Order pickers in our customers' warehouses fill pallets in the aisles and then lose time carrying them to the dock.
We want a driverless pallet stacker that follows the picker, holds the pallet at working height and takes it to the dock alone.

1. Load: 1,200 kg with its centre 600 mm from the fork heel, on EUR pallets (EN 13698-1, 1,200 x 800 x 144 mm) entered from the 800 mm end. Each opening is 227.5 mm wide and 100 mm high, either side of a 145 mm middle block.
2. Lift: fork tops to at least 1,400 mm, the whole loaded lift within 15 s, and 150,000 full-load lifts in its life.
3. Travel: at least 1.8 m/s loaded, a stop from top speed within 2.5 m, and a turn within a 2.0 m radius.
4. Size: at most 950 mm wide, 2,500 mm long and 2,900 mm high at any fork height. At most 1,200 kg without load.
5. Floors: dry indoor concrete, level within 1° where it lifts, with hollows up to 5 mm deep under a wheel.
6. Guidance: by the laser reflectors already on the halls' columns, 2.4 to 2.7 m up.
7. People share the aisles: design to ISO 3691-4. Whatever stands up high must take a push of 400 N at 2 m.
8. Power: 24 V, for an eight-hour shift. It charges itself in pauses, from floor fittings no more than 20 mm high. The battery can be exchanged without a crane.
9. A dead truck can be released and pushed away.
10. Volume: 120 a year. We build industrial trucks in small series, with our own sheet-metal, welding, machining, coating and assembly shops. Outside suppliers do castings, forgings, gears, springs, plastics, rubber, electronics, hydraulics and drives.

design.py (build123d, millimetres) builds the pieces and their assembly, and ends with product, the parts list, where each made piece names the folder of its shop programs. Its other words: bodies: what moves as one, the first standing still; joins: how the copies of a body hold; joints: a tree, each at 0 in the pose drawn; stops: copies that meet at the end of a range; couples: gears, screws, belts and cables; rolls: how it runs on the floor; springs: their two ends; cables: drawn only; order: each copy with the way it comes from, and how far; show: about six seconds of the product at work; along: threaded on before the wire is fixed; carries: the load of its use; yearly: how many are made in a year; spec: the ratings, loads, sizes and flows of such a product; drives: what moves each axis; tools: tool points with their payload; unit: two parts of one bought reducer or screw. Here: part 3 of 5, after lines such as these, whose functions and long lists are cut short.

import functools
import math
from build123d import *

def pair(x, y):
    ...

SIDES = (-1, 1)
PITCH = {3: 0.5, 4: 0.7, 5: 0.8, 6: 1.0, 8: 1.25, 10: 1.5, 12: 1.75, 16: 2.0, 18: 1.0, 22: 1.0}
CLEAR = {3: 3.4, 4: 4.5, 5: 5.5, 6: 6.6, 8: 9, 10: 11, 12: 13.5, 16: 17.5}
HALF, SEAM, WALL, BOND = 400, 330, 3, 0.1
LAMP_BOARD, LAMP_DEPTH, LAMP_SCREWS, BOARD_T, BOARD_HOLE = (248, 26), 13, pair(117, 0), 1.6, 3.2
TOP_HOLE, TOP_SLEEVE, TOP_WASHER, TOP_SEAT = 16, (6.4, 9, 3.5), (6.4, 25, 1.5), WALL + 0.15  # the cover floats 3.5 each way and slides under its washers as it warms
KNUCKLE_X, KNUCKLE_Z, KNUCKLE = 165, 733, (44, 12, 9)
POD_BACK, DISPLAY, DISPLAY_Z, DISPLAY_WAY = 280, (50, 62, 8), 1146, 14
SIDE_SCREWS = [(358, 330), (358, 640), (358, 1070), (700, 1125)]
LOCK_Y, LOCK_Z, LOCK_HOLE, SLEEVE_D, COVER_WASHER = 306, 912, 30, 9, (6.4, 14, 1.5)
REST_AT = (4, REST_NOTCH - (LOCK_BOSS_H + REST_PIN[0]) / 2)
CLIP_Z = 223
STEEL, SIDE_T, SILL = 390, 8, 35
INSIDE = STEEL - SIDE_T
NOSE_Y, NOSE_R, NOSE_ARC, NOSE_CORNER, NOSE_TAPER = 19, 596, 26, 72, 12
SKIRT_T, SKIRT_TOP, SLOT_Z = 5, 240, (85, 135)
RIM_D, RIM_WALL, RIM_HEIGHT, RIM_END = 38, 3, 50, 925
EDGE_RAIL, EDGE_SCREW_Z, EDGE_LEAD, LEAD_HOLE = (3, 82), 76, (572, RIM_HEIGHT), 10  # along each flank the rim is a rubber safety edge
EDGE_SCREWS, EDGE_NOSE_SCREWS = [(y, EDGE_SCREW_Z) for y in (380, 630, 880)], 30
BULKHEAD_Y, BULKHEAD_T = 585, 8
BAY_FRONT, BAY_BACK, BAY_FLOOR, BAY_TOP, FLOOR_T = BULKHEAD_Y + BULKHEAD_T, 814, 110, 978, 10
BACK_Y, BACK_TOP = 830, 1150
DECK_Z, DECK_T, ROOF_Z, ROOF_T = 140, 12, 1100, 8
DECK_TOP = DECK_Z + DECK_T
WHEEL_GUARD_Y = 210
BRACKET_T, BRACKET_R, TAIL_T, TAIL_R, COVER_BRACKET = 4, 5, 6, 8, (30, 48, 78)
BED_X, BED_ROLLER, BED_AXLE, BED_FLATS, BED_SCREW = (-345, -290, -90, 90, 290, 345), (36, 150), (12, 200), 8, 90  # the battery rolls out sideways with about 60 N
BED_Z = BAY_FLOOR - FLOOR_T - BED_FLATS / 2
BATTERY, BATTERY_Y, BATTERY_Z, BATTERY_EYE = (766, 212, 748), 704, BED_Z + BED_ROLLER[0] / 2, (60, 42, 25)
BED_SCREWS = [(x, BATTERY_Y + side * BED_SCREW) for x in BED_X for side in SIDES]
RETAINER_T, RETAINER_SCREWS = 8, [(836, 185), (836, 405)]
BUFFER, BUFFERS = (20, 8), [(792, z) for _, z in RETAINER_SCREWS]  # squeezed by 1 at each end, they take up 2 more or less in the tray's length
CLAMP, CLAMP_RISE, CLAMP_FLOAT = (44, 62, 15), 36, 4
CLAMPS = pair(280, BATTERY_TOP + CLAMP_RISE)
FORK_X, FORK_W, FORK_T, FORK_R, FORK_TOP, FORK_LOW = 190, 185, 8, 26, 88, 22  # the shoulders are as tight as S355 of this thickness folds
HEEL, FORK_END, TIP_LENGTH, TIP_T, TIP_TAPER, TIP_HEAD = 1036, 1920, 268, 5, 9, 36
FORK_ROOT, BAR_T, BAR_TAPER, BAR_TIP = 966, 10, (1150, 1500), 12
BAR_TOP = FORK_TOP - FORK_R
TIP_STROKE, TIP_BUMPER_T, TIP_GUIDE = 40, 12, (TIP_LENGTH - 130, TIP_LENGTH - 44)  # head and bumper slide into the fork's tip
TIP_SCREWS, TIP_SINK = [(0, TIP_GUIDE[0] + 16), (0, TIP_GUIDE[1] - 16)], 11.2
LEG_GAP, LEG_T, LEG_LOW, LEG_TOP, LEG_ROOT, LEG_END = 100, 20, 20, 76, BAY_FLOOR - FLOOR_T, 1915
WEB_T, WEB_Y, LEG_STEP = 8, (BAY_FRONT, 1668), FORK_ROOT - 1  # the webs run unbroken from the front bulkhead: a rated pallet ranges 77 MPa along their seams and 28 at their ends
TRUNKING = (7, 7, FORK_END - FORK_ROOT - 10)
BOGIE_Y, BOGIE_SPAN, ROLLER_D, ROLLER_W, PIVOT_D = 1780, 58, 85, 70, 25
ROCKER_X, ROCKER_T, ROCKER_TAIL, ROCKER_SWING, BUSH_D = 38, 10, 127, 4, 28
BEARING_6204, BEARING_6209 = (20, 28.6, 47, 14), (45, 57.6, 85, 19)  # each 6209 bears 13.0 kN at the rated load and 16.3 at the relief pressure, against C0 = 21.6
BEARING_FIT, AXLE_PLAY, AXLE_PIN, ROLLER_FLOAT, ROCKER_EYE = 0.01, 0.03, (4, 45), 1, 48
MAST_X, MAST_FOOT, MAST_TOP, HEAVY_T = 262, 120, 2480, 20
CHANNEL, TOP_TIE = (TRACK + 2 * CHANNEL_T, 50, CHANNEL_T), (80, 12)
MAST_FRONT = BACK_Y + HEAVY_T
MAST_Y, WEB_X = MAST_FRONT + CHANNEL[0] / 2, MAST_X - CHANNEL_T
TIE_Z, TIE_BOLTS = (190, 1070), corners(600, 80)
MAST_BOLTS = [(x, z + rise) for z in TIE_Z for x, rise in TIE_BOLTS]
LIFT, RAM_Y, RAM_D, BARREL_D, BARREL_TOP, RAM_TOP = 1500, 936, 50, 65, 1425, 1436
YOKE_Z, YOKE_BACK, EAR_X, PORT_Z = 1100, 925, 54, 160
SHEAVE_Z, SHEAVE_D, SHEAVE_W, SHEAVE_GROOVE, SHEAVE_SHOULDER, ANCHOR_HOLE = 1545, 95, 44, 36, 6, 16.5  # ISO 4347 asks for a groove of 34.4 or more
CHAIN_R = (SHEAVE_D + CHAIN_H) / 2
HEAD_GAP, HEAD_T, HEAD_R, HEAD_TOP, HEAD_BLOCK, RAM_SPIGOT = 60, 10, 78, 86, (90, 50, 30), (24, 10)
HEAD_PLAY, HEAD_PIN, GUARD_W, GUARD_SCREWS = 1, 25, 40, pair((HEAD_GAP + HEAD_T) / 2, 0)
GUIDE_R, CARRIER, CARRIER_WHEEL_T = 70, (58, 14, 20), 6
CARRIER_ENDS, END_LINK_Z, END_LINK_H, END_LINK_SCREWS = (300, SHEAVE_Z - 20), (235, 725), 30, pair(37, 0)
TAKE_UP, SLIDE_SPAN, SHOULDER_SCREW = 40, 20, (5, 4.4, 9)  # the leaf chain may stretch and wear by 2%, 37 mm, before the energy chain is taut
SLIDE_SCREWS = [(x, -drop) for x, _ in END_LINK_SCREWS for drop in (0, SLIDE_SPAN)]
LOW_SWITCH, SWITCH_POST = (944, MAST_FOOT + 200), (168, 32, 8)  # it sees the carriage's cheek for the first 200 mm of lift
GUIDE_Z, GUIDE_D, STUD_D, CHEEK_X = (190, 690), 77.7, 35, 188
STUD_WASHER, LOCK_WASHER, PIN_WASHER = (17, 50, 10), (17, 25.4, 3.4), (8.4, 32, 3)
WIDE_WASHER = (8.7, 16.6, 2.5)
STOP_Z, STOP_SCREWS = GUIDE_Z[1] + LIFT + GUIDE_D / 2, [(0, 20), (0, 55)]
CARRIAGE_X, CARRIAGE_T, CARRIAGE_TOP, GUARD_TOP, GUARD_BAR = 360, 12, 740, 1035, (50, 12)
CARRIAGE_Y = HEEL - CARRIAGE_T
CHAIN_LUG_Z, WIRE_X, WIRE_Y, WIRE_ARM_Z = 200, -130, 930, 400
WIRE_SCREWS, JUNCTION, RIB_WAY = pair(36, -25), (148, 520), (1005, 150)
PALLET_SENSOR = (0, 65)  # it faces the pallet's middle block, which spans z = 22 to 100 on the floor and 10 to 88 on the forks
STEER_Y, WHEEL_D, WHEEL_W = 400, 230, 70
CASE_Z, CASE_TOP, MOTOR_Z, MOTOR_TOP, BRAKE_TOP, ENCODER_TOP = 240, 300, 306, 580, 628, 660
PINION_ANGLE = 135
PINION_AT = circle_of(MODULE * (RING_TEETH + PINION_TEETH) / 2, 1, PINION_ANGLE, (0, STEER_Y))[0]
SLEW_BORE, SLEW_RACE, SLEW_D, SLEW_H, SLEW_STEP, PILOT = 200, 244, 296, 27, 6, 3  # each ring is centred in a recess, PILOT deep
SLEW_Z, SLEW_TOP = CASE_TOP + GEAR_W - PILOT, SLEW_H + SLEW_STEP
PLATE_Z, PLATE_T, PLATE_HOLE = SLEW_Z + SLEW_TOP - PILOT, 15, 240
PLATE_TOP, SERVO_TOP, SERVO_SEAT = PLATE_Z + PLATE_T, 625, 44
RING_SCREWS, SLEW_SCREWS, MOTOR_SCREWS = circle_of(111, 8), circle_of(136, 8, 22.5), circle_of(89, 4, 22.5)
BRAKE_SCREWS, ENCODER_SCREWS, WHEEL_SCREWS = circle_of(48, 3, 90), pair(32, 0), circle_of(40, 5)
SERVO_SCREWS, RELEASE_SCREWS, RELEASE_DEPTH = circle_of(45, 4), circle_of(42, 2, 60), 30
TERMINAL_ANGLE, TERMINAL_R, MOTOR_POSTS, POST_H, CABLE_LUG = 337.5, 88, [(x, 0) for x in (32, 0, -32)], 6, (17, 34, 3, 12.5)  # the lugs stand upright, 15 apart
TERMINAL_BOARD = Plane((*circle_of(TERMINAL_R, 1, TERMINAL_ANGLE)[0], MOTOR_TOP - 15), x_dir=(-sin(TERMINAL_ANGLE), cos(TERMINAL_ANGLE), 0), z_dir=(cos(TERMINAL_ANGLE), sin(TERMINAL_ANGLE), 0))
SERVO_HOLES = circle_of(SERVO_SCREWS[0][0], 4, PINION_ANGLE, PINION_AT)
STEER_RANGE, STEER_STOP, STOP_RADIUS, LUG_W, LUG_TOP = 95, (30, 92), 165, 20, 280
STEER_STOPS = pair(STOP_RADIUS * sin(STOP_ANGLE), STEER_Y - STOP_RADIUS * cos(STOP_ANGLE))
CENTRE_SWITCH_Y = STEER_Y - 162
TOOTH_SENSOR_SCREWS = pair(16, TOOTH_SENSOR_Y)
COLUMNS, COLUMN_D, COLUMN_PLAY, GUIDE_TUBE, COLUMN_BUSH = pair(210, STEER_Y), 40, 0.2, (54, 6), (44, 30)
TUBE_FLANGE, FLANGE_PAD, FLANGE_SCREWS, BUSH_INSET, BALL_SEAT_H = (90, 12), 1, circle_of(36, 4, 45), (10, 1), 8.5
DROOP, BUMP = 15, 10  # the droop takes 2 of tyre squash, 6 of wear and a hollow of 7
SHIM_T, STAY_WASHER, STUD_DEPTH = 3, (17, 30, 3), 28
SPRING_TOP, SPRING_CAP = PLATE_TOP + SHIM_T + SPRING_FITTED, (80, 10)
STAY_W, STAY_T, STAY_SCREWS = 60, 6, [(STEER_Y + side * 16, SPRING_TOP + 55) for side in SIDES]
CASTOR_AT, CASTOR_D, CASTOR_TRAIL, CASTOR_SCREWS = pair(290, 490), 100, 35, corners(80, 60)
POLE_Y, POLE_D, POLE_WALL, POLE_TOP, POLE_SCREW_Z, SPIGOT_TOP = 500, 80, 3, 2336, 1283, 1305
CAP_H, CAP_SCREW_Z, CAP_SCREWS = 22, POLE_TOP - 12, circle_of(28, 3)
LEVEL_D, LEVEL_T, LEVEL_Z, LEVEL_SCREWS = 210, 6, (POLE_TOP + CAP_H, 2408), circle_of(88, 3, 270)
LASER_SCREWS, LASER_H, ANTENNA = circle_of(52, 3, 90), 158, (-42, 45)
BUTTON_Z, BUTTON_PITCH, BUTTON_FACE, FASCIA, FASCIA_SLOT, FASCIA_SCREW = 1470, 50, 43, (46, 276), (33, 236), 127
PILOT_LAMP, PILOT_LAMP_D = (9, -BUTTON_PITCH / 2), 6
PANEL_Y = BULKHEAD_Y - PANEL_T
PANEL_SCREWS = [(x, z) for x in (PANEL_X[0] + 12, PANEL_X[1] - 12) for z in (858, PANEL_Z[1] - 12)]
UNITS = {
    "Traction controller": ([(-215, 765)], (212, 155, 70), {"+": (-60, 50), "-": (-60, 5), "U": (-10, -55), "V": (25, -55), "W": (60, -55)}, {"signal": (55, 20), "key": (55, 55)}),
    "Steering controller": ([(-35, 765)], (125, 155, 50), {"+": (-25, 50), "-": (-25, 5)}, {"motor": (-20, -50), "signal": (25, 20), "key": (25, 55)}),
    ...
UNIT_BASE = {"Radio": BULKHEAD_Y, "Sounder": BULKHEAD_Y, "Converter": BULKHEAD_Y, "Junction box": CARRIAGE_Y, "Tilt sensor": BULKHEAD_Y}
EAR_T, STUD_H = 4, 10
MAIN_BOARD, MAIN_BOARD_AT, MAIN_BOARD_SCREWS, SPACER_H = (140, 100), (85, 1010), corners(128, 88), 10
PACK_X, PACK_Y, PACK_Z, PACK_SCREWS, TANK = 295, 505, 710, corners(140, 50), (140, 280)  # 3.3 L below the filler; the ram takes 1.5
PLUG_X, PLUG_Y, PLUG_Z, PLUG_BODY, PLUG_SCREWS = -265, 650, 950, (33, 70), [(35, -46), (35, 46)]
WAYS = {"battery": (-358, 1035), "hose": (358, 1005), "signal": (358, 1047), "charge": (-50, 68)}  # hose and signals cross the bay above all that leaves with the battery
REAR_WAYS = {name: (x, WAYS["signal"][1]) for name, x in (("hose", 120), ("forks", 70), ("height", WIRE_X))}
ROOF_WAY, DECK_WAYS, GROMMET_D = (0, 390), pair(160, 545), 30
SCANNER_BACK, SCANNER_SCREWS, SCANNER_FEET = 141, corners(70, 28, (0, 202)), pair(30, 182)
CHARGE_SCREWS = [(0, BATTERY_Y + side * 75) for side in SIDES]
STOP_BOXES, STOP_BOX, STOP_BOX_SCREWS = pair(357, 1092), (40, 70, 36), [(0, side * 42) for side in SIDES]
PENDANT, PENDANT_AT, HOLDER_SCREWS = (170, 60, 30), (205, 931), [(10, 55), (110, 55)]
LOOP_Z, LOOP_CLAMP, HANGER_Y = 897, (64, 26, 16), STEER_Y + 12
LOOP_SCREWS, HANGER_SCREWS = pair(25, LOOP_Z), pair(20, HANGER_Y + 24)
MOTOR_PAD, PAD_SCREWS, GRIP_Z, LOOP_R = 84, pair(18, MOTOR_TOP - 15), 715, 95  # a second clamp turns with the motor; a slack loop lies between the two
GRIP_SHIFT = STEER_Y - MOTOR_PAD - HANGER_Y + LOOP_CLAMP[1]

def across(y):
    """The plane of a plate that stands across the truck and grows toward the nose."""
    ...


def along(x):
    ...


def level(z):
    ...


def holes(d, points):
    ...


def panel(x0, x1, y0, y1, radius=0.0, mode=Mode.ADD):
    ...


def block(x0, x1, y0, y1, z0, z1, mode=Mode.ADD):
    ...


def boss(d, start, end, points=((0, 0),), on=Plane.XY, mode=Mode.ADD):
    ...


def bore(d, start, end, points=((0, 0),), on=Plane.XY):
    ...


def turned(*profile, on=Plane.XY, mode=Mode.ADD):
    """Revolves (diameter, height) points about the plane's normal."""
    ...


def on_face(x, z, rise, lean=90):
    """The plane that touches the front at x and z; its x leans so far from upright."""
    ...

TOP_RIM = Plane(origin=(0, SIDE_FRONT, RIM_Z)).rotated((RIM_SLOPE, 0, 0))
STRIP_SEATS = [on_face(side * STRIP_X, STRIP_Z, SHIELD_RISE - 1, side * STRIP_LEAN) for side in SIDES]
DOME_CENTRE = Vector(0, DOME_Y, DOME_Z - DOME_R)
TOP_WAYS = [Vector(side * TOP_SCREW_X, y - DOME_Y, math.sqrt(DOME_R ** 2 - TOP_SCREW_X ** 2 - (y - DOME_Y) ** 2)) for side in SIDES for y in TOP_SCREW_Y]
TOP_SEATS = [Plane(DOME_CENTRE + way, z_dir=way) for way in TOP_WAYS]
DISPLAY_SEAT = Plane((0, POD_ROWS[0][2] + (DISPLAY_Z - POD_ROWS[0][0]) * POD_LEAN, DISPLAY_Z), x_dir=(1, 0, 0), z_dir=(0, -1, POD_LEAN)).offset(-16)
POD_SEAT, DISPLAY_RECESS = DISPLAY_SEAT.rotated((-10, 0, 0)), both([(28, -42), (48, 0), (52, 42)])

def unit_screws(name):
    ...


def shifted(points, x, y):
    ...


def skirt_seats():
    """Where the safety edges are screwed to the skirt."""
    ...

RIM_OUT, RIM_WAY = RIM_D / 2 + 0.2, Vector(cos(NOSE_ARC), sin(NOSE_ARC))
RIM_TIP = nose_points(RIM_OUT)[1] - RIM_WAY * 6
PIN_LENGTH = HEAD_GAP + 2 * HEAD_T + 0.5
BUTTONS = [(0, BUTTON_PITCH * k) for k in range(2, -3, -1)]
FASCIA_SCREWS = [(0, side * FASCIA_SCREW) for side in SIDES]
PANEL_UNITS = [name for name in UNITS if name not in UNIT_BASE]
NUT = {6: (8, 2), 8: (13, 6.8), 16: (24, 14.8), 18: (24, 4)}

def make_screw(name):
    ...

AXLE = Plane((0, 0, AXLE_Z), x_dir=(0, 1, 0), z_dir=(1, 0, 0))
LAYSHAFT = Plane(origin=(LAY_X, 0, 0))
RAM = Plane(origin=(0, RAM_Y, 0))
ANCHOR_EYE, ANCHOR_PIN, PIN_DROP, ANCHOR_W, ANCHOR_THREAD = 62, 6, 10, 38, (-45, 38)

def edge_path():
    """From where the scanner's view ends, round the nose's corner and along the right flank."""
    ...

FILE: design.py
@functools.cache
def make_right_edge_rail():
    t, top = EDGE_RAIL
    with BuildPart() as part:
        with BuildSketch(across(RIM_END)):
            panel(STEEL, STEEL + t, SILL, top)
        sweep(path=edge_path())
        bore(CLEAR[5], STEEL, STEEL + t, EDGE_SCREWS, Plane.YZ)
        bore(CLEAR[5], -1, t + 1, on=skirt_seats()[1])
        boss(LEAD_HOLE - 0.6, INSIDE, STEEL, [EDGE_LEAD], Plane.YZ)
    return part.part


def make_left_edge_rail():
    with BuildPart() as part:
        mirror(make_right_edge_rail(), about=Plane.YZ)
    return part.part


@functools.cache
def make_right_safety_edge():
    """Skinned foam rubber over a contact strip, drawn solid: it switches within 5 mm and then gives 22 more"""
    with BuildPart() as part:
        with BuildSketch(across(RIM_END)):
            with Locations((STEEL + RIM_D / 2, RIM_HEIGHT)):
                Circle(RIM_D / 2)
            panel(INSIDE, STEEL + EDGE_RAIL[0], 0, EDGE_RAIL[1], mode=Mode.SUBTRACT)
        sweep(path=edge_path())
    return part.part


def make_left_safety_edge():
    with BuildPart() as part:
        mirror(make_right_safety_edge(), about=Plane.YZ)
    return part.part


def make_stop_box():
    width, height, depth = STOP_BOX
    with BuildPart() as part:
        with BuildSketch():
            RectangleRounded(width, height + 28, 4)
            holes(CLEAR[4], STOP_BOX_SCREWS)
        extrude(amount=EAR_T)
        with BuildSketch():
            RectangleRounded(width, height, 4)
        extrude(amount=depth)
        boss(LEAD_HOLE - 0.6, 0, BAY_BACK - BACK_Y)
    return part.part


def make_rear_stop_button():
    with BuildPart() as part:
        turned((0, 0), (29, 0), *MUSHROOM)
    return part.part


def make_pendant_holder():
    """A clip over the battery, with the lead's socket at its inner end; the pendant pulls out through the bay's open side."""
    _, width, height = PENDANT
    with BuildPart() as part:
        block(-50, 125, 0, width + 2 * EAR_T, -3, height - 3)
        block(-25, 125, EAR_T, width + EAR_T, 0, height, Mode.SUBTRACT)
        block(-50, 125, 0, EAR_T, 0, HOLDER_SCREWS[0][1] + 8)
        bore(CLEAR[4], 0, -EAR_T, HOLDER_SCREWS, Plane.XZ)
    return part.part


def make_pendant():
    """Enabling switch, rockers for travel, steering and lift, and a stop button."""
    length, width, height = PENDANT
    with BuildPart() as part:
        with BuildSketch():
            panel(0, length, -width / 2, width / 2, 10)
        extrude(amount=height)
        with BuildSketch(level(height)):
            with Locations((length / 2 - 18, 0)):
                with GridLocations(28, 0, 4, 1):
                    RectangleRounded(16, 40, 4)
        extrude(amount=4)
        boss(28, height, height + 12, [(length - 22, 0)])
    return part.part


def make_safety_scanner():
    with BuildPart() as part:
        with BuildSketch(level(SLOT_Z[1] + 5)):
            panel(-51, 51, -105, 0, 8)
        extrude(amount=92)
        bore(5, 0, 10, SCANNER_SCREWS, Plane.XZ)
    return part.part


def make_scanner_hood():
    with BuildPart() as part:
        turned((0, 80), (70, 80), (76, 86), (94, SLOT_Z[1] + 5), (0, SLOT_Z[1] + 5))
    return part.part


def make_navigation_scanner():
    with BuildPart() as part:
        with BuildSketch(Plane.XZ):
            with BuildLine():
                Polyline((48, 92), (49, 96), (50, LASER_H - 3), (47, LASER_H), (0, LASER_H), (0, -16), (9, -16), (9, 0), (68, 0), (68, 8))
                ThreePointArc((68, 8), (54, 48), (48, 92))
            make_face()
        revolve(axis=Axis.Z)
        bore(6, 0, 14, LASER_SCREWS)
    return part.part


def make_antenna():
    with BuildPart() as part:
        turned((0, -272), (10, -272), (16, -262), (16, 0), (8, 0), (8, 14), (0, 14))
    return part.part


def make_button(*head):
    with BuildPart() as part:
        turned((0, -42), (20, -42), (20, -16), (22, -16), (22, 0), (29, 0), *head)
    return part.part


MUSHROOM = (29, 6), (20, 6), (20, 14), (33, 14), (33, 22), (26, 27), (0, 28)


def make_stop_button():
    return make_button(*MUSHROOM)


def make_push_button():
    return make_button((29, 4), (26, 6), (22, 6), (22, 4), (20, 4), (20, 7), (0, 8))


def make_mode_switch():
    with BuildPart() as part:
        add(make_button((29, 6), (26, 9), (0, 9)))
        block(-3.5, 3.5, -12, 12, 9, 22)
    return part.part


def make_pilot_lamp():
    with BuildPart() as part:
        turned((0, -18), (PILOT_LAMP_D, -18), (PILOT_LAMP_D, 0), (9, 0), (9, 1.5), (5, 3.5), (0, 4))
    return part.part


def make_display():
    with BuildPart() as part:
        with BuildSketch():
            RectangleRounded(*DISPLAY[:2], 4)
        extrude(amount=DISPLAY[2])
    return part.part


TIP_LENS, TIP_LENS_D, TIP_COLLAR = [(0, 56)], 20, TIP_GUIDE[1] - 35

def make_tip_guide():
    """It holds the head's stem, its return spring and the switch that opens in the first 2 mm of the stroke."""
    top = FORK_TOP - TIP_T
    with BuildPart() as part:
        block(-21, 21, *TIP_GUIDE, top - 48, top)
        block(-12.1, 12.1, TIP_COLLAR, TIP_GUIDE[1], 44.9, 63.1, Mode.SUBTRACT)
        block(-15.1, 15.1, TIP_COLLAR - 6 - TIP_STROKE, TIP_COLLAR, 41.9, 66.1, Mode.SUBTRACT)
        bore(5, top, top - 10, TIP_SCREWS)
    return part.part


def make_tip_sensor():
    """Its bright head ends the fork, and its lens looks through the bumper."""
    back, face = TIP_GUIDE[1] + TIP_STROKE, TIP_LENGTH + TIP_HEAD
    with BuildPart() as part:
        with BuildSketch(across(face)):
            panel(-43.5, 43.5, FORK_LOW + 6, FORK_TOP - TIP_T - 1.5, FORK_R - TIP_T - 1)
        extrude(amount=face - back)
        boss(TIP_LENS_D, 0, 2 - TIP_BUMPER_T, TIP_LENS, across(face))
        block(-12, 12, TIP_COLLAR, back, 45, 63)
        block(-15, 15, TIP_COLLAR - 6, TIP_COLLAR, 42, 66)
    return part.part


def make_tip_bumper():
    with BuildPart() as part:
        with BuildSketch(across(TIP_LENGTH + TIP_HEAD)):
            panel(-42, 42, FORK_LOW + 8, FORK_TOP - TIP_T - 2, 18)
        extrude(amount=-TIP_BUMPER_T)
        fillet(part.faces().sort_by(Axis.Y)[-1].edges(), 6)
        bore(TIP_LENS_D + 0.4, 0, -TIP_BUMPER_T, TIP_LENS, across(TIP_LENGTH + TIP_HEAD))
    return part.part


# Where each copy stands

UP, DOWN, LEFT, RIGHT, FRONT, BACK = (0, 0, 1), (0, 0, -1), (-1, 0, 0), (1, 0, 0), (0, -1, 0), (0, 1, 0)
HERE = [Location()]


def facing(way, *points):
    return [Plane(point, z_dir=way).location for point in points]


def on(plane, points, turn=Location()):
    return [plane.location * Pos(x, y) * turn for x, y in points]


def outward(x, points, middle=0):
    """Places on both sides of the middle, each facing away from it."""
    return [place for side in SIDES for place in facing((side, 0, 0), *((middle + side * x, y, z) for y, z in points))]


def twin(x, t, y=0, z=0, middle=0):
    """Two like plates that stand along the truck, x from the middle."""
    return [along(middle + start).location * Pos(y, z) for start in (-x - t, x)]


FLIP = Rot(180, 0, 0)
STEER = Pos(0, STEER_Y)
HUB = STEER * AXLE.location
SERVO = Pos(*PINION_AT) * Rot(0, 0, PINION_ANGLE)
PINION_Z = CASE_TOP - 1
LEGS = [side * FORK_X for side in SIDES]
ROLLERS = [(x, BOGIE_Y + side * BOGIE_SPAN, ROLLER_D / 2) for x in LEGS for side in SIDES]
ROLLER_BEARINGS = [p for x, y, z in ROLLERS for p in outward(ROLLER_W / 2 - BEARING_6204[3], [(y, z)], x)]
CASTOR_AXLES = [(x, y + CASTOR_TRAIL, CASTOR_D / 2) for x, y in CASTOR_AT]
GUIDES = outward(CHEEK_X + HEAVY_T, [(MAST_Y, z) for z in GUIDE_Z])
SHEAVE_AT = [(RAM_Y, SHEAVE_Z)]
ANCHORS = [(0, RAM_Y - CHAIN_R, YOKE_Z + HEAVY_T), (0, RAM_Y + CHAIN_R, CHAIN_LUG_Z + HEAVY_T)]
SLIDING_LINK, END_LINK = *on(across(MAST_FRONT), [(0, END_LINK_Z[0])], Rot(0, 180, 0)), *on(across(CARRIAGE_Y), [(0, END_LINK_Z[1])])
TRUNKING_X, TRUNKING_Z = FORK_X - FORK_W / 2 + FORK_T + BAR_T - TRUNKING[0] / 2, BAR_TOP + TRUNKING[1] / 2
BED = [(x, BATTERY_Y, BED_Z) for x in BED_X]
STAY_SEATS = [p * FLIP for p in outward(INSIDE - STAY_T, STAY_SCREWS)]
CLAMP_SEATS = on(across(BAY_FRONT + CLAMP[2]), CLAMPS, FLIP)
PIN_START = -HEAD_GAP / 2 - HEAD_T
LUG_SEATS = [STEER * p for p in on(TERMINAL_BOARD.offset(POST_H), MOTOR_POSTS)]
STAY_TOP = SPRING_TOP + SPRING_CAP[1] + STAY_T
HOLDER = Pos(PENDANT_AT[0], BAY_FRONT, PENDANT_AT[1])
TIPS = [Pos(x, FORK_END) for x in LEGS]
POLE = Plane(origin=(0, POLE_Y, 0))
FASCIA_SEAT = Plane((0, POLE_Y - BUTTON_FACE, BUTTON_Z), x_dir=RIGHT, z_dir=FRONT)
BOARD_Y = PANEL_Y - SPACER_H
BOARD_POSTS = shifted(MAIN_BOARD_SCREWS, *MAIN_BOARD_AT)

PLACES = {
    "Front bulkhead": [across(BAY_FRONT).location],
    "Rear bulkhead": [across(BACK_Y).location],
    "Side plate": twin(INSIDE, SIDE_T),
    "Battery floor": [Pos(0, 0, LEG_ROOT)],
    "Castor deck": [Pos(0, 0, DECK_Z)],
    "Roof": [Pos(0, 0, ROOF_Z)],
    "Skirt": HERE,
    "Floor rim": [Pos(0, 0, RIM_HEIGHT)],
    "Tube plug": [p for side in SIDES for p in facing((side * RIM_WAY.X, RIM_WAY.Y, 0), (side * RIM_TIP.X, RIM_TIP.Y, RIM_HEIGHT))],
    "Left edge rail": HERE,
    "Right edge rail": HERE,
    "Left safety edge": HERE,
    "Right safety edge": HERE,
    "Edge screw": outward(STEEL + EDGE_RAIL[0], EDGE_SCREWS) + [seat.offset(EDGE_RAIL[0]).location for seat in skirt_seats()],
    "Leg bar": [p for x in LEGS for p in twin(LEG_GAP / 2, LEG_T, middle=x)],
    "Leg web": [Pos(x, 0, z) for x in LEGS for z in (LEG_LOW, LEG_TOP - WEB_T)],
    "Leg nose": on(across(LEG_END), pair(FORK_X, 0)),
    "Wheel guard": [across(WHEEL_GUARD_Y).location],
    "Nose plate": [Pos(0, 0, SKIRT_TOP) * Rot(0, 180, 0), Pos(0, 0, SKIRT_TOP - BRACKET_T)],
    "Lock lug": twin(INSIDE - ROOF_T, ROOF_T, LOCK_Y, LOCK_Z),
    "Rest pin": outward(INSIDE - ROOF_T, shifted([REST_AT], LOCK_Y, LOCK_Z)),
    "Cover bracket": [Plane(DOME_CENTRE + (math.copysign(INSIDE, way.X), way.Y, way.Z), x_dir=(way.X, 0, 0), z_dir=(0, way.Y, way.Z)).location for way in TOP_WAYS],
    "Pole spigot": [Pos(0, POLE_Y, ROOF_Z)],
    "Grommet": on(across(BAY_FRONT), WAYS.values()) + on(level(ROOF_Z), [ROOF_WAY]),
    "Deck grommet": on(level(DECK_Z), DECK_WAYS),
    "Rear grommet": on(across(BACK_Y), REAR_WAYS.values()),
    "Rocker": [p for x in LEGS for p in twin(ROCKER_X, ROCKER_T, BOGIE_Y, ROLLER_D / 2, x)],
    "Rocker bush": [p for x in LEGS for p in outward(ROCKER_X + ROCKER_T, [(BOGIE_Y, ROLLER_D / 2)], x)],
    "Roller axle": [along(x - ROCKER_X - ROCKER_T).location * Pos(y, z) for x, y, z in ROLLERS],
    "Axle pin": [Pos(x + side * (ROCKER_X + ROCKER_T / 2), y, z - AXLE_PIN[1] / 2) for x, y, z in ROLLERS for side in SIDES],
    "Bearing spacer": facing(RIGHT, *((x - ROLLER_W / 2 + BEARING_6204[3], y, z) for x, y, z in ROLLERS)),
    "Load roller": facing(RIGHT, *ROLLERS),
    "Roller bearing inner": ROLLER_BEARINGS,
    "Roller bearing outer": ROLLER_BEARINGS,
    "Roller spacer": [p for x, y, z in ROLLERS for p in outward(ROLLER_W / 2, [(y, z)], x)],
    "Tandem pin": facing(RIGHT, *((x - LEG_GAP / 2 - LEG_T, BOGIE_Y, ROLLER_D / 2) for x in LEGS)),
    "Tandem set screw": [Pos(x + side * (LEG_GAP + LEG_T) / 2, BOGIE_Y, (ROLLER_D + PIVOT_D) / 2 + 16) for x in LEGS for side in SIDES],
    "Castor plate": on(Plane.XY, CASTOR_AT),
    "Castor fork": on(Plane.XY, CASTOR_AT),
    "Castor wheel": facing(RIGHT, *CASTOR_AXLES),
    "Castor screw": [p for at in CASTOR_AT for p in on(level(DECK_Z - 6), shifted(CASTOR_SCREWS, *at), FLIP)],
    "Drive plate": [Pos(0, 0, PLATE_Z)],
    "Guide tube": on(level(DECK_TOP + DROOP), COLUMNS),
    "Flange screw": [p for at in COLUMNS for p in on(level(PLATE_Z + FLANGE_PAD - TUBE_FLANGE[1]), shifted(FLANGE_SCREWS, *at), FLIP)],
    "Column bush": [Pos(*at, z) for at in COLUMNS for z in (DECK_TOP + DROOP + BUSH_INSET[0], SPRING_TOP - BUMP - COLUMN_BUSH[1] - BUSH_INSET[1])],
    "Conical seat": on(level(DECK_TOP), COLUMNS),
    "Spherical washer": on(level(DECK_TOP), COLUMNS),
    "Guide column": on(level(DECK_TOP + BALL_SEAT_H), COLUMNS),
    "Column screw": on(level(DECK_Z - LOCK_WASHER[2]), COLUMNS, FLIP),
    "Spring cap": on(level(SPRING_TOP), COLUMNS),
    "Column stay": [Pos(*at, SPRING_TOP + SPRING_CAP[1]) * Rot(0, 0, turn) for at, turn in zip(COLUMNS, (180, 0))],
    "Stay screw": [p * Pos(0, 0, WIDE_WASHER[2]) for p in STAY_SEATS],
    "Wide washer": STAY_SEATS + CLAMP_SEATS,
    "Spring stud": on(level(SPRING_TOP - STUD_DEPTH), COLUMNS, FLIP),
    "Stay washer": on(level(STAY_TOP), COLUMNS),
    "Spring nut": on(level(STAY_TOP + STAY_WASHER[2]), COLUMNS),
    "Spring shim": on(level(PLATE_TOP), COLUMNS),
    "Drive spring": on(level(PLATE_TOP + SHIM_T), COLUMNS),
    "Slewing outer ring": [STEER * Pos(0, 0, SLEW_Z)],
    "Slewing inner ring": [STEER * Pos(0, 0, SLEW_Z)],
    "Slewing screw": on(level(PLATE_TOP), shifted(SLEW_SCREWS, 0, STEER_Y)),
    "Ring gear": [STEER * Pos(0, 0, CASE_TOP) * Rot(0, 0, PINION_ANGLE)],
    "Ring screw": on(level(SLEW_Z + SLEW_H), shifted(RING_SCREWS, 0, STEER_Y)),
    "Gearbox": [STEER],
    "Input pinion": [STEER],
    "Layshaft": [STEER * LAYSHAFT.location],
    "Output shaft": [HUB],
    "Wheel centre": [HUB],
    "Drive tyre": [HUB],
    "Wheel screw": on(Plane(HUB).offset(-6), WHEEL_SCREWS, FLIP),
    "Traction motor": [STEER],
    "Traction rotor": [STEER],
    "Motor screw": on(level(MOTOR_Z + 12), shifted(MOTOR_SCREWS, 0, STEER_Y)),
    "Cable lug": LUG_SEATS,
    "Terminal screw": [p * Pos(0, 0, CABLE_LUG[2]) for p in LUG_SEATS],
    "Brake": [STEER * Pos(0, 0, MOTOR_TOP)],
    "Brake disc": [STEER * Pos(0, 0, MOTOR_TOP)],
    "Brake screw": on(level(BRAKE_TOP), shifted(BRAKE_SCREWS, 0, STEER_Y)),
    "Release screw": on(level(BRAKE_TOP), shifted(RELEASE_SCREWS, 0, STEER_Y)),
    "Encoder": [STEER * Pos(0, 0, BRAKE_TOP)],
    "Encoder screw": on(level(BRAKE_TOP + EAR_T), shifted(ENCODER_SCREWS, 0, STEER_Y)),
    "Steering motor": [SERVO],
    "Steering rotor": [SERVO],
    "Steering shaft": [SERVO * Pos(0, 0, PINION_Z)],
    "Steering motor screw": on(level(PLATE_TOP + 8), SERVO_HOLES),
    "Pinion": [SERVO * Pos(0, 0, PINION_Z)],
    "Key": [SERVO * Pos(0, 0, PINION_Z)],
    "Pinion washer": [SERVO * Pos(0, 0, PINION_Z - 3)],
    "Pinion screw": [SERVO * Pos(0, 0, PINION_Z - 3) * FLIP],
    "Steering stop": on(level(PLATE_Z), STEER_STOPS),
    "Steering stop screw": on(level(PLATE_TOP), STEER_STOPS),
    "Centre switch": [Pos(0, CENTRE_SWITCH_Y, LUG_TOP + 2.5)],
    "Tooth sensor": HERE,
    "Tooth sensor screw": on(level(PLATE_TOP), TOOTH_SENSOR_SCREWS),
    "Upright": [Pos(side * MAST_X, MAST_Y, MAST_FOOT) * Rot(0, 0, side * 90) for side in SIDES],
    "Mast foot": [Pos(0, 0, LEG_ROOT)],
    "Mast tie": on(across(MAST_FRONT), [(0, z) for z in TIE_Z]),
    "Top tie": [Pos(CHANNEL[1] - MAST_X, MAST_FRONT + TOP_TIE[1] / 2, MAST_TOP - TOP_TIE[0] / 2) * Rot(0, 90, 0)],
    "Cylinder yoke": [Pos(0, 0, YOKE_Z)],
    "Switch post": [along(SWITCH_POST[0]).location],
    "Low switch": facing(LEFT, (CHEEK_X - 3, *LOW_SWITCH)),
    "Mast bolt": on(across(MAST_FRONT + LOCK_WASHER[2]), MAST_BOLTS, FLIP),
    "Lock washer": on(across(MAST_FRONT), MAST_BOLTS, FLIP) + on(level(DECK_Z), COLUMNS, FLIP),
    "Lift stop": twin(WEB_X - HEAVY_T, HEAVY_T, MAST_Y, STOP_Z),
    "Lift stop screw": outward(MAST_X, shifted(STOP_SCREWS, MAST_Y, STOP_Z)),
    "Lift cylinder": HERE,
    "Ram": [RAM.location],
    "Cylinder screw": on(across(YOKE_BACK + 8), pair(EAR_X, YOKE_Z + HEAVY_T / 2), FLIP),
    "Crosshead": [Pos(0, RAM_Y, RAM_TOP)],
    "Ram screw": [Pos(0, RAM_Y, RAM_TOP + HEAD_BLOCK[2])],
    "Sheave cheek": twin(HEAD_GAP / 2, HEAD_T, RAM_Y, SHEAVE_Z),
    "Chain guard": [Pos(0, RAM_Y, SHEAVE_Z + HEAD_TOP)],
    "Guard screw": on(RAM.offset(SHEAVE_Z + HEAD_TOP + BRACKET_T), GUARD_SCREWS),
    "Sheave": on(Plane.YZ, SHEAVE_AT),
    "Sheave sleeve": on(Plane.YZ, SHEAVE_AT),
    "Carrier wheel": outward(CARRIER[0] / 2 - CARRIER_WHEEL_T, SHEAVE_AT),
    "Sheave pin": on(along(PIN_START), SHEAVE_AT),
    "Pin washer": on(along(PIN_START + PIN_LENGTH), SHEAVE_AT),
    "Pin screw": on(along(PIN_START + PIN_LENGTH + PIN_WASHER[2]), SHEAVE_AT),
    "Sheave bearing inner": outward(SHEAVE_SHOULDER / 2, SHEAVE_AT),
    "Sheave bearing outer": outward(SHEAVE_SHOULDER / 2, SHEAVE_AT),
    "Chain anchor": [Pos(*at) for at in ANCHORS],
    "Anchor nut": [Pos(x, y, z + rise) for x, y, z in ANCHORS for rise in (0, -HEAVY_T - NUT[16][1])],
    "Anchor pin": [Pos(x, y, z + ANCHOR_EYE - PIN_DROP) * Rot(0, 90, 0) for x, y, z in ANCHORS],
    "Lift chain": [Pos(x, y, z + ANCHOR_EYE) for x, y, z in ANCHORS],
    "Energy chain": [Pos(0, RAM_Y, SHEAVE_Z)],
    "End link": [END_LINK],
    "End link screw": [END_LINK * Pos(x, y, EAR_T) for x, y in END_LINK_SCREWS],
    "Sliding link": [SLIDING_LINK * Pos(0, 0, (SHOULDER_SCREW[1] - EAR_T) / 2)],
    "Shoulder screw": [SLIDING_LINK * Pos(x, y) for x, y in SLIDE_SCREWS],
    "Height encoder": [Pos(WIRE_X, WIRE_Y, MAST_FOOT)],
    "Height encoder screw": on(level(MAST_FOOT + EAR_T), shifted(WIRE_SCREWS, WIRE_X, WIRE_Y)),
    "Carriage plate": [across(HEEL).location],
    "Carriage cheek": twin(CHEEK_X, HEAVY_T),
    "Heel rib": [p for x in LEGS for p in twin(FORK_W / 2, CARRIAGE_T, middle=x)],
    "Chain lug": [Pos(0, 0, CHAIN_LUG_Z)],
    "Wire arm": [Pos(WIRE_X, WIRE_Y, WIRE_ARM_Z)],
    "Wire end": [Pos(WIRE_X, WIRE_Y, WIRE_ARM_Z)],
    "Guard post": on(level(FORK_LOW), pair(CARRIAGE_X + GUARD_BAR[1] / 2, HEEL - GUARD_BAR[0] / 2), Rot(0, 0, 90)),
    "Guard rail": [Pos(-CARRIAGE_X, HEEL - GUARD_BAR[1] / 2, GUARD_TOP - GUARD_BAR[0] / 2) * Rot(0, 90, 0)],
    "Guard slat": on(level(CARRIAGE_TOP), pair(125, HEEL - GUARD_BAR[1] / 2)),
    "Fork": [Pos(x, 0) for x in LEGS],
    "Fork bar": [p for x in LEGS for p in twin(FORK_W / 2 - FORK_T - BAR_T, BAR_T, middle=x)],
    "Trunking": on(level(TRUNKING_Z), pair(TRUNKING_X, FORK_ROOT)),
    "Fork tip": TIPS,
    "Tip guide": TIPS,
    "Tip sensor": TIPS,
    "Tip bumper": TIPS,
    "Tip screw": [tip * Pos(x, y, FORK_TOP) for tip in TIPS for x, y in TIP_SCREWS],
    "Roller stud": GUIDES,
    "Guide roller": GUIDES,
    "Stud screw": [p * Pos(0, 0, -HEAVY_T - STUD_WASHER[2]) * FLIP for p in GUIDES],
    "Stud washer": [p * Pos(0, 0, -HEAVY_T - STUD_WASHER[2]) for p in GUIDES],
    "Pallet sensor": on(across(HEEL - 2), [PALLET_SENSOR]),
    "Sensor nut": [Pos(0, CENTRE_SWITCH_Y, PLATE_TOP), *on(across(CARRIAGE_Y), [PALLET_SENSOR]), *facing(LEFT, (SWITCH_POST[0], *LOW_SWITCH))],
    "Power pack": [Pos(PACK_X, PACK_Y, PACK_Z)],
    "Pack screw": on(across(BULKHEAD_Y - 8), shifted(PACK_SCREWS, PACK_X, PACK_Z)),
    "Battery roller": facing(BACK, *BED),
    "Battery roller axle": [Pos(*at) for at in BED],
    "Bed screw": on(level(BED_Z - BED_FLATS / 2), BED_SCREWS, FLIP),
    "Battery tray": [Pos(0, BATTERY_Y, BATTERY_Z)],
    "Battery cells": [Pos(0, BATTERY_Y, BATTERY_Z)],
    "Buffer": outward(STEEL, BUFFERS),
    "Retainer": twin(STEEL, RETAINER_T),
    "Retainer screw": outward(STEEL + RETAINER_T, RETAINER_SCREWS),
    "Battery clamp": on(across(BAY_FRONT + CLAMP[2]), CLAMPS),
    "Clamp screw": [p * Pos(0, 0, WIDE_WASHER[2]) for p in CLAMP_SEATS],
    "Battery socket": [Pos(PLUG_X, PLUG_Y, PLUG_Z)],
    "Battery plug": [Pos(PLUG_X, PLUG_Y, PLUG_Z)],
    "Socket screw": on(across(BAY_FRONT + EAR_T), shifted(PLUG_SCREWS, PLUG_X, PLUG_Z), FLIP),
    "Pendant holder": [HOLDER],
    "Pendant": [HOLDER * Pos(0, EAR_T + PENDANT[1] / 2)],
    "Holder screw": on(across(BAY_FRONT + EAR_T), shifted(HOLDER_SCREWS, *PENDANT_AT), FLIP),
    "Stop box": on(across(BACK_Y), STOP_BOXES, FLIP),
    "Rear stop button": on(across(BACK_Y + STOP_BOX[2]), STOP_BOXES, FLIP),
    "Stop box screw": [p for at in STOP_BOXES for p in on(across(BACK_Y + EAR_T), shifted(STOP_BOX_SCREWS, *at), FLIP)],
    "Charging contacts": [Pos(0, BATTERY_Y)],
    "Charging brushes": [Pos(0, BATTERY_Y)],
    "Contact screw": on(level(LEG_ROOT - 8), CHARGE_SCREWS, FLIP),
    "Electrical panel": [across(BULKHEAD_Y).location],
    "Panel screw": on(across(PANEL_Y), PANEL_SCREWS),
    **{name: on(across(UNIT_BASE.get(name, PANEL_Y)), UNITS[name][0]) for name in UNITS},
    "Controller screw": [p for name in PANEL_UNITS for p in on(across(PANEL_Y - EAR_T), unit_screws(name))],
    "Fitting screw": [p for name, y in UNIT_BASE.items() for p in on(across(y - EAR_T), unit_screws(name))],
    "Distribution board": on(across(BOARD_Y), [MAIN_BOARD_AT]),
    "Board spacer": on(across(PANEL_Y), BOARD_POSTS),
    "Board screw": on(across(BOARD_Y - BOARD_T), BOARD_POSTS),
    "Cable hanger": HERE,
    "Hanger screw": on(level(ROOF_Z - BRACKET_T), HANGER_SCREWS, FLIP),
    "Cable strap": [across(STEER_Y - MOTOR_PAD).location],
    "Strap screw": on(across(STEER_Y - MOTOR_PAD - BRACKET_T), PAD_SCREWS),
    "Cable clamp": [Pos(0, 0, LOOP_Z), Pos(0, GRIP_SHIFT, GRIP_Z)],
    "Cable clamp screw": on(across(HANGER_Y - LOOP_CLAMP[1]), LOOP_SCREWS) + on(across(HANGER_Y + GRIP_SHIFT), shifted(LOOP_SCREWS, 0, GRIP_Z - LOOP_Z), FLIP),
    "Scanner bracket": HERE,
    "Safety scanner": [Pos(0, SCANNER_BACK)],
    "Scanner hood": [Pos(0, SCANNER_BACK - 55)],
    "Scanner screw": on(across(SCANNER_BACK + BRACKET_T), SCANNER_SCREWS, FLIP),
    "Bracket screw": on(level(DECK_TOP + BRACKET_T), SCANNER_FEET),
    "Pole": [Pos(0, POLE_Y, BUTTON_Z)],
    "Pole screw": [p for z in (POLE_SCREW_Z, CAP_SCREW_Z) for side in SIDES for p in facing((0, side, 0), (0, POLE_Y + side * POLE_D / 2, z))],
    "Pole cap": [Pos(0, POLE_Y, POLE_TOP)],
    "Head plate": [Pos(0, POLE_Y, LEVEL_Z[0])],
    "Head screw": on(POLE.offset(LEVEL_Z[0] + LEVEL_T), CAP_SCREWS),
    "Levelling plate": [Pos(0, POLE_Y, LEVEL_Z[1])],
    "Levelling screw": on(POLE.offset(LEVEL_Z[0]), LEVEL_SCREWS, FLIP),
    "Levelling nut": [p for z in (LEVEL_Z[0] + LEVEL_T, LEVEL_Z[1] - NUT[8][1], LEVEL_Z[1] + LEVEL_T) for p in on(POLE.offset(z), LEVEL_SCREWS)],
    "Navigation scanner": [Pos(0, POLE_Y, LEVEL_Z[1] + LEVEL_T)],
    "Navigation screw": on(POLE.offset(LEVEL_Z[1]), LASER_SCREWS, FLIP),
    "Antenna": on(POLE.offset(LEVEL_Z[0]), [ANTENNA]),
    "Antenna nut": on(POLE.offset(LEVEL_Z[0] + LEVEL_T), [ANTENNA]),
    "Button panel": [FASCIA_SEAT.location],
    "Button panel screw": on(FASCIA_SEAT, FASCIA_SCREWS),
    "Stop button": on(FASCIA_SEAT, BUTTONS[:1]),
    "Mode switch": on(FASCIA_SEAT, BUTTONS[1:2]),
    "Reset button": on(FASCIA_SEAT, BUTTONS[2:3]),
    "Push button": on(FASCIA_SEAT, BUTTONS[3:]),
    "Button nut": on(FASCIA_SEAT.offset(-7.5), BUTTONS),
    "Pilot lamp": on(FASCIA_SEAT, [PILOT_LAMP]),
    "Pilot lamp nut": on(FASCIA_SEAT.offset(-2.5 - NUT[6][1]), [PILOT_LAMP]),
    "Front cover": HERE,
    "Lock boss": [Plane((side * INSIDE, LOCK_Y, LOCK_Z), x_dir=BACK, z_dir=(side, 0, 0)).location for side in SIDES],
    "Lock screw": outward(INSIDE + WALL + COVER_WASHER[2], [(LOCK_Y, LOCK_Z)]),
    "Cover washer": outward(INSIDE + WALL, [(LOCK_Y, LOCK_Z)]),
    "Cover sleeve": outward(INSIDE, [(LOCK_Y, LOCK_Z)]),
    "Cover clip": on(across(NOSE_Y - WALL), [(0, CLIP_Z)]),
    "Clip screw": on(across(NOSE_Y - WALL - 2), [(0, CLIP_Z)]),
    "Left lamp": [STRIP_SEATS[0].location],
    "Right lamp": [STRIP_SEATS[1].location],
    "Grille": HERE,
    "Knuckle": [on_face(side * KNUCKLE_X, KNUCKLE_Z, BOND).location for side in SIDES],
    "Diffuser": [seat.offset(-5).location for seat in STRIP_SEATS],
    "Lamp board": [seat.offset(-LAMP_DEPTH - BOARD_T).location for seat in STRIP_SEATS],
    "Lamp screw": [p for seat in STRIP_SEATS for p in on(seat.offset(-LAMP_DEPTH - BOARD_T), LAMP_SCREWS, FLIP)],
    "Top cover": [TOP_RIM.location],
    "Top cover sleeve": [seat.offset(-TOP_SEAT).location for seat in TOP_SEATS],
    "Top cover washer": [seat.offset(TOP_SLEEVE[2] - TOP_SEAT).location for seat in TOP_SEATS],
    "Top cover screw": [seat.offset(TOP_SLEEVE[2] - TOP_SEAT + TOP_WASHER[2]).location for seat in TOP_SEATS],
    "Left corner": HERE,
    "Right corner": HERE,
    "Pod": [POD_SEAT.location],
    "Pole collar": HERE,
    "Display": [DISPLAY_SEAT.location],
    "Left side cover": [Plane((-STEEL, 0, 0), x_dir=FRONT, z_dir=LEFT).location],
    "Right side cover": [along(STEEL).location],
    "Insert": [p * FLIP for p in outward(STEEL, SIDE_SCREWS)],
    "Side cover screw": [p * FLIP for p in outward(INSIDE, SIDE_SCREWS)],
}

SCREWS = {  # class 8.8 or better; those in metal that have no lock washer or lock nut get medium threadlocker
    "Tandem set screw": "ISO4026 M6x16", "Castor screw": "ISO4762 M8x16", "Column screw": "ISO4762 M16x50", "Spring stud": "ROD M16x180", "Slewing screw": "ISO4762 M8x30",
    "Ring screw": "ISO4762 M8x60", "Wheel screw": "ISO4762 M12x30", "Motor screw": "ISO4762 M8x25", "Brake screw": "ISO4762 M6x60",
    "Encoder screw": "ISO4762 M4x10", "Steering motor screw": "ISO4762 M6x16", "Pinion screw": "ISO4762 M6x16", "Steering stop screw": "ISO4762 M12x35",
    "Mast bolt": "ISO4762 M16x40", "Lift stop screw": "ISO7380 M10x25", "Cylinder screw": "ISO4762 M10x25", "Ram screw": "ISO4762 M12x40",
    "Guard screw": "ISO7380 M5x12", "Height encoder screw": "ISO4762 M6x16", "Tip screw": "ISO10642 M5x12", "Stud screw": "ISO4762 M16x40",
    "Pack screw": "ISO4762 M8x16", "Retainer screw": "ISO7380 M8x16", "Clamp screw": "ISO4762 M8x25", "Socket screw": "ISO4762 M6x10",
    "Contact screw": "ISO4762 M8x16", "Panel screw": "ISO4762 M8x16", "Controller screw": "ISO4762 M4x10", "Fitting screw": "ISO4762 M4x10",
    "Board screw": "ISO4762 M3x6", "Scanner screw": "ISO4762 M5x12", "Bracket screw": "ISO4762 M8x16", "Pole screw": "ISO7380 M6x10",
    "Head screw": "ISO4762 M6x16", "Levelling screw": "ISO4017 M8x65", "Navigation screw": "ISO4762 M6x16", "Button panel screw": "ISO7380 M3x6",
    "Lock screw": "ISO4762 M6x12", "Clip screw": "ISO7380 M5x10", "Lamp screw": "TAPPING 2.9x9.5",
    "Top cover screw": "ISO7380 M6x12", "Side cover screw": "ISO4762 M5x14", "End link screw": "ISO4762 M4x10", "Pin screw": "ISO7380 M8x16",
    "Hanger screw": "ISO4762 M6x12", "Cable clamp screw": "ISO4762 M4x30", "Strap screw": "ISO4762 M6x16", "Stay screw": "ISO4762 M8x16", "Bed screw": "ISO4762 M5x16",
    "Edge screw": "ISO7380 M5x10", "Flange screw": "ISO4762 M8x25", "Tooth sensor screw": "ISO4762 M5x25", "Holder screw": "ISO4762 M4x10", "Stop box screw": "ISO4762 M4x12",
    "Terminal screw": "ISO4762 M8x16",
}


def put(name, shape=None):
    shape = make_screw(SCREWS[name]) if shape is None else shape
    return [place * shape for place in PLACES[name]]


# The parts list

def of(*names, only=None):
    """The copies of these pieces, or only those with these numbers."""
    return [f"{name}-{k}" for name in names for k in only or range(1, len(PLACES[name]) + 1)]


def made(material, finish, *names):
    return {name: {"folder": name.lower().replace(" ", "_"), "material": material, "finish": finish} for name in names}

def threads(d, start, end, points=((0, 0),), plane=Plane.XY, male=False):
    return [{"male": male, "d": d, "pitch": PITCH[d], "from": plane.from_local_coords((x, y, start)), "to": plane.from_local_coords((x, y, end))} for x, y in points]


def bought(what, finish, grams, *tapped_holes, material="steel"):
    return {"bought": what, "finish": finish, "material": material, "grams": grams, **({"threads": sum(tapped_holes, [])} if tapped_holes else {})}


BLACK, WHITE, GLOSS, DARK, GREY = "#1d1d20 paint", "#ececea plastic", "#0e0e10 plastic", "#2b2c30 plastic", "#55575b paint"
GEARBOX = "helical bevel gearbox 20.25:1 for a 230 mm drive wheel, oil filled"
TRACTION = "AC traction motor 24 V 2.5 kW 3400 rpm 7 N m with temperature sensor"
SERVO_UNIT = "servo gearmotor 24 V 200 W, planetary 60:1, 25 mm shaft, with two-channel safe absolute encoder"
SLEWING = "sealed four-point slewing bearing 200 x 296 x 33 with centring rims"
BRAKE = "spring-applied brake 16 N m 24 V 30 W with hand release screws"  # 2.82 kN at the tyre, whose grip is 3.26 new, 3.07 worn and 2.89 at full droop
CASTOR = "swivel castor 100 x 40 polyurethane, 400 kg"
WHEEL = "drive wheel 230 x 70, polyurethane on iron"
COMBINED = "combined mast bearing 77.7 with bolt-on stud and adjustable side roller, 48 kN"
CYLINDER = "single-acting hydraulic cylinder 50 x 750, 200 bar, with hose-burst valve"
CHAIN = "leaf chain LH1066 (BL566), 1.8 m, 100 kN at least, with M16 comb anchors"
BED_UNIT = "steel battery-bed roller 36 x 150 on sealed ball bearings, 150 kg"
CELLS_UNIT = "lead-acid traction battery 24 V 375 Ah in its tray, with single-point watering"
CONNECTOR = "battery connector 350 A with pull handle"
SCANNER = "safety laser scanner 24 V 8 W, 270 degrees"
TIP_UNIT = "fork-tip range sensor, 100 degree fan, in a sprung stop bumper with 40 mm of stroke, 24 V 2 W"
COLLECTOR = "two-pole charging collector 24 V 100 A with sprung brushes and pilot contact"
EDGE_UNIT = "pressure-sensitive safety edge 38 mm, 8.2 kohm, on its bent rail"
STOP_UNIT = "emergency stop button in a surface box, two NC contacts, 24 V"
PENDANT_UNIT = "hand control pendant 24 V 1 W with enabling switch, coiled lead and holder"
BALL_UNIT = "spherical washer set DIN 6319 C17 and D19"
BUTTON_THREAD = threads(22, 0, -16, male=True)

PIECES = {
    **made("structural steel S355", BLACK, "Rear bulkhead", "Leg bar", "Leg web", "Leg nose", "Rocker", "Drive plate", "Spring cap", "Upright", "Mast foot",
           "Mast tie", "Top tie", "Cylinder yoke", "Lift stop", "Crosshead", "Sheave cheek", "Carriage plate", "Carriage cheek", "Heel rib", "Chain lug", "Fork", "Fork bar", "Fork tip"),
    **made("mild steel S235", BLACK, "Front bulkhead", "Side plate", "Battery floor", "Castor deck", "Roof", "Skirt", "Floor rim", "Lock lug", "Cover bracket", "Pole spigot",
           "Chain guard", "Wire arm", "Guard post", "Guard rail", "Guard slat", "Battery clamp", "Scanner bracket", "Wheel guard", "Nose plate",
           "Cable hanger", "Cable strap", "Column stay", "Switch post"),
    **made("mild steel S235", GREY, "Cover clip", "Retainer"),
    **made("mild steel S235", "blackened steel", "Spring shim"),
    **made("structural steel S355", "blackened steel", "Guide tube"),
    **made("acetal (POM)", DARK, "Carrier wheel"),
    **made("steel C45", "blackened steel", "Roller axle", "Tandem pin", "Steering stop", "Sheave", "Sheave sleeve", "Sheave pin", "Ring gear"),
    **made("steel C45", "chrome", "Guide column"),
    **made("alloy steel 42CrMo4", "blackened steel", "Pinion"),
    **made("spring steel", "blackened steel", "Drive spring"),
    **made("aluminium 6063-T6", "#dcdde0 paint", "Pole"),
    **made("aluminium 6061-T6", "#38393c paint", "Pole cap", "Head plate", "Levelling plate"),
    **made("aluminium 6061-T6", "aluminium", "Electrical panel"),
    **made("ABS", WHITE, "Front cover", "Left side cover", "Right side cover"),
    **made("ABS", GLOSS, "Top cover"),
    **made("PA12", GLOSS, "Left corner", "Right corner", "Pod", "Pole collar"),
    **made("PA12", WHITE, "Lock boss", "Knuckle"),
    **made("PA12", DARK, "Button panel"),
    **made("PA12", "#4a4a4d plastic", "Grille"),
    **made("PA12", "#b4b5b9 plastic", "Left lamp", "Right lamp"),
    **made("acrylic", "#ffc877 plastic", "Diffuser"),
    **made("FR4", "green", "Lamp board", "Distribution board"),
    **{name: {"bought": size, "finish": "zinc steel"} for name, size in SCREWS.items()},
    "Anchor nut": {"bought": "ISO4032 M16"},
    "Spring nut": {"bought": "ISO4032 M16"},
    "Stay washer": {"bought": "ISO7089 M16"},
    "Rest pin": {"bought": "ISO2338 6x16"},
    "Buffer": {"bought": "FOOT 20x8"},
    "Levelling nut": {"bought": "ISO4032 M8"},
    "Antenna nut": {"bought": "ISO4032 M8"},
    "Insert": {"bought": "INSERT M5x6"},
    "Roller bearing inner": {"bought": "BEARING 6204"},
    "Roller bearing outer": {"bought": "BEARING 6204"},
    "Sheave bearing inner": bought("ball bearing 6209-2RS", "steel", 150),
    "Sheave bearing outer": bought("ball bearing 6209-2RS", "steel", 270),
    "Roller spacer": bought("support washer 20 x 28 x 2.5", "steel", 6),
    "Bearing spacer": bought("spacer tube 20 x 28 x 42", "steel", 95),
    "Axle pin": bought("spring pin ISO 8752 4 x 45", "blackened steel", 3),
    "Conical seat": bought(BALL_UNIT, "blackened steel", 18),
    "Spherical washer": bought(BALL_UNIT, "blackened steel", 13),
    "Cable lug": bought("tubular cable lug 35 mm2, M8, in an insulating boot", "black rubber", 18, material="copper"),
    "Shoulder screw": bought("shoulder screw 5 x 4.4, M4", "blackened steel", 3, threads(4, 0, -7, male=True)),
    "Pinion washer": bought("shaft end washer 6.4 x 35 x 3", "zinc steel", 22),
    "Stud washer": bought("hardened end washer 17 x 50 x 10", "zinc steel", 135),
    "Key": bought("parallel key DIN 6885 B 8 x 7 x 20", "steel", 9),
    "Rocker bush": bought("flanged plain bush 25 x 28 x 11.5", "bronze", 14, material="bronze"),
    "Column bush": bought("wrapped plain bush 40 x 44 x 30, PTFE lined", "bronze", 60, material="bronze"),
    "Tube plug": bought("ribbed plug for tube 38 x 3", "black rubber", 8, material="TPE"),
    "Grommet": bought("rubber grommet 25 x 30 for an 8 mm wall", "black rubber", 5, material="rubber"),
    "Deck grommet": bought("rubber grommet 25 x 30 for a 12 mm wall", "black rubber", 6, material="rubber"),
    "Rear grommet": bought("rubber grommet 25 x 30 for a 16 mm wall", "black rubber", 7, material="rubber"),
    "Trunking": bought(f"self-adhesive mini trunking 7 x 7, cut to {TRUNKING[2]}", DARK, 30, material="PVC"),
    "Cable clamp": bought("split strain-relief clamp for three 10 mm and four 5 mm cables", DARK, 25, material="PA6"),
    "Wire end": bought("draw-wire end fitting with M6 stud", "zinc steel", 9, threads(6, 0, ROOF_T, male=True)),
    "Lock washer": bought("wedge-lock washer pair 17 x 25.4 x 3.4", "zinc steel", 7),
    "Pin washer": bought("shaft end washer 8.4 x 32 x 3", "blackened steel", 18),
    "Wide washer": bought("wedge-lock washer pair 8.7 x 16.6 x 2.5", "zinc steel", 3),
    "Cover washer": bought("washer 6.4 x 14 x 1.5", "blackened steel", 1.4),
    "Cover sleeve": bought("compression sleeve 6.4 x 9 x 3", "zinc steel", 1),
    "Top cover sleeve": bought("compression sleeve 6.4 x 9 x 3.5", "zinc steel", 1),
    "Top cover washer": bought("wide washer 6.4 x 25 x 1.5", "blackened steel", 5),
    "Board spacer": bought("hexagon spacer M3 x 10, male and female", "brass", 2, threads(3, 0, -5, male=True), threads(3, SPACER_H, SPACER_H - 7), material="brass"),
    "Load roller": bought("pallet truck roller 85 x 70, polyurethane on steel, seats 47", "#a8672c plastic", 850),
    "Battery roller": bought(BED_UNIT, "zinc steel", 420),
    "Battery roller axle": bought(BED_UNIT, "zinc steel", 170),
    "Castor plate": bought(CASTOR, BLACK, 500),
    "Castor fork": bought(CASTOR, BLACK, 950),
    "Castor wheel": bought(CASTOR, DARK, 750),
    "Slewing outer ring": bought(SLEWING, "steel", 4400, threads(8, SLEW_TOP, SLEW_TOP - 22, SLEW_SCREWS)),
    "Slewing inner ring": bought(SLEWING, "steel", 3300),
    "Gearbox": bought(GEARBOX, BLACK, 22000, threads(8, CASE_TOP, CASE_TOP - 18, RING_SCREWS), threads(8, MOTOR_Z, MOTOR_Z - 16, MOTOR_SCREWS), material="cast iron"),
    "Input pinion": bought(GEARBOX, "steel", 200),
    "Layshaft": bought(GEARBOX, "steel", 2000),
    "Output shaft": bought(GEARBOX, "steel", 4200, threads(12, 8, 26, WHEEL_SCREWS)),
    "Wheel centre": bought(WHEEL, BLACK, 4800, material="cast iron"),
    "Drive tyre": bought(WHEEL, DARK, 1300, material="polyurethane"),
    "Traction motor": bought(TRACTION, "aluminium", 15000, threads(6, MOTOR_TOP, MOTOR_TOP - 16, BRAKE_SCREWS), threads(6, MOTOR_PAD, MOTOR_PAD - 15, PAD_SCREWS, Plane.XZ),
                             threads(8, POST_H, POST_H - 16, MOTOR_POSTS, TERMINAL_BOARD)),
    "Traction rotor": bought(TRACTION, "steel", 8000),
    "Brake": bought(BRAKE, "zinc steel", 2400, threads(4, BRAKE_TOP - MOTOR_TOP, BRAKE_TOP - MOTOR_TOP - 10, ENCODER_SCREWS),
                    threads(6, BRAKE_TOP - MOTOR_TOP, BRAKE_TOP - MOTOR_TOP - RELEASE_DEPTH, RELEASE_SCREWS)),
    "Release screw": bought(BRAKE, "#c8281e paint", 30, threads(6, 3, 6 - RELEASE_DEPTH, male=True)),
    "Brake disc": bought(BRAKE, "steel", 250),
    "Encoder": bought("hollow-shaft incremental encoder, two safe channels, 24 V 1 W", DARK, 150, material="aluminium"),
    "Steering motor": bought(SERVO_UNIT, BLACK, 4300),
    "Steering rotor": bought(SERVO_UNIT, "steel", 500),
    "Steering shaft": bought(SERVO_UNIT, "steel", 650, threads(6, 0.5, 18)),
    "Centre switch": bought("inductive switch M18 x 100, 24 V 0.3 W", "chrome", 90, threads(18, 0, 90, male=True), material="brass"),
    "Tooth sensor": bought("two-channel gear tooth sensor, 24 V 0.5 W", DARK, 90, threads(5, PLATE_Z, PLATE_Z - 13, TOOTH_SENSOR_SCREWS), material="aluminium"),
    "Tilt sensor": bought("safe two-axis inclination sensor, 24 V 1 W", DARK, 120, material="aluminium"),
    "Left safety edge": bought(f"{EDGE_UNIT}, left", "black rubber", 450, material="rubber EPDM"),
    "Right safety edge": bought(f"{EDGE_UNIT}, right", "black rubber", 450, material="rubber EPDM"),
    "Left edge rail": bought(f"{EDGE_UNIT}, left", BLACK, 330, material="aluminium"),
    "Right edge rail": bought(f"{EDGE_UNIT}, right", BLACK, 330, material="aluminium"),
    "Stop box": bought(STOP_UNIT, DARK, 90, material="PC"),
    "Rear stop button": bought(STOP_UNIT, "#c8281e plastic", 20, material="PA6"),
    "Pendant holder": bought(PENDANT_UNIT, DARK, 160, material="PA6"),
    "Pendant": bought(PENDANT_UNIT, DARK, 420, material="PA6"),
    "Sensor nut": bought("sensor lock nut M18, 24 across flats", "chrome", 8, threads(18, 0, NUT[18][1]), material="brass"),
    "Pallet sensor": bought("photoelectric sensor M18 x 45 with side outlet, 24 V 0.5 W", "chrome", 45, threads(18, 0, 35, male=True), material="brass"),
    "Low switch": bought("safe inductive switch M18 x 45 with side outlet, 24 V 0.5 W", "chrome", 45, threads(18, 0, 35, male=True), material="brass"),
    "Lift cylinder": bought(CYLINDER, BLACK, 11500),
    "Ram": bought(CYLINDER, "chrome", 13000, threads(12, RAM_TOP + 9, RAM_TOP - 16)),
    "Chain anchor": bought(CHAIN, "blackened steel", 220, threads(16, *ANCHOR_THREAD, male=True)),
    "Anchor pin": bought(CHAIN, "steel", 7),
    "Lift chain": bought(CHAIN, "blackened steel", 800),
    "Energy chain": bought("energy chain 58 x 14, pitch 20, bend radius 77", DARK, 800, material="PA6"),
    "End link": bought("steel end bracket of the energy chain, with strain relief", "blackened steel", 140),
    "Sliding link": bought("floating steel end bracket of the energy chain, 40 mm of travel, with strain relief", "blackened steel", 280),
    "Height encoder": bought("draw-wire encoder 2 m, CANopen, 24 V 1 W", DARK, 550, material="aluminium"),
    "Roller stud": bought(COMBINED, "steel", 650, threads(16, -19, 16)),
    "Guide roller": bought(COMBINED, "steel", 550),
    "Tip guide": bought(TIP_UNIT, "aluminium", 350, threads(5, FORK_TOP - TIP_T, FORK_TOP - TIP_T - 10, TIP_SCREWS), material="aluminium"),
    "Tip sensor": bought(TIP_UNIT, "aluminium", 280, material="aluminium"),
    "Tip bumper": bought(TIP_UNIT, "#7c1420 plastic", 45, material="PA6"),
    "Power pack": bought("hydraulic power pack 24 V 2.2 kW, 7 L/min, 4 L tank, relief 175 bar, check and proportional lowering valves", GREY, 17500),
    "Battery tray": bought(CELLS_UNIT, "#2e2e31 paint", 45000),
    "Battery cells": bought(CELLS_UNIT, DARK, 245000, material="PP"),
    "Battery socket": bought(CONNECTOR, DARK, 220, material="PC"),
    "Battery plug": bought(CONNECTOR, DARK, 180, material="PC"),
    "Charging contacts": bought(COLLECTOR, DARK, 900, material="PA6"),
    "Charging brushes": bought(COLLECTOR, "copper", 900, material="copper"),
    "Traction controller": bought("AC motor controller 24 V 350 A with key input and precharge, CANopen", DARK, 2800, material="aluminium"),
    "Steering controller": bought("servo controller 24 V 10 A, limited to 20 A peak, with key input and precharge, CANopen", DARK, 900, material="aluminium"),
    "Pump controller": bought("DC motor controller 24 V 200 A with valve output, key input and precharge, CANopen", DARK, 1300, material="aluminium"),
    "Main fuse": bought("fuse block 32 V: main fuse 250 A, charge fuse 100 A, control fuse 10 A", "#c9c2b0 plastic", 240, material="PA6"),
    "Branch fuse": bought("fuse block 32 V: pump fuse 150 A, steering fuse 30 A", "#c9c2b0 plastic", 200, material="PA6"),
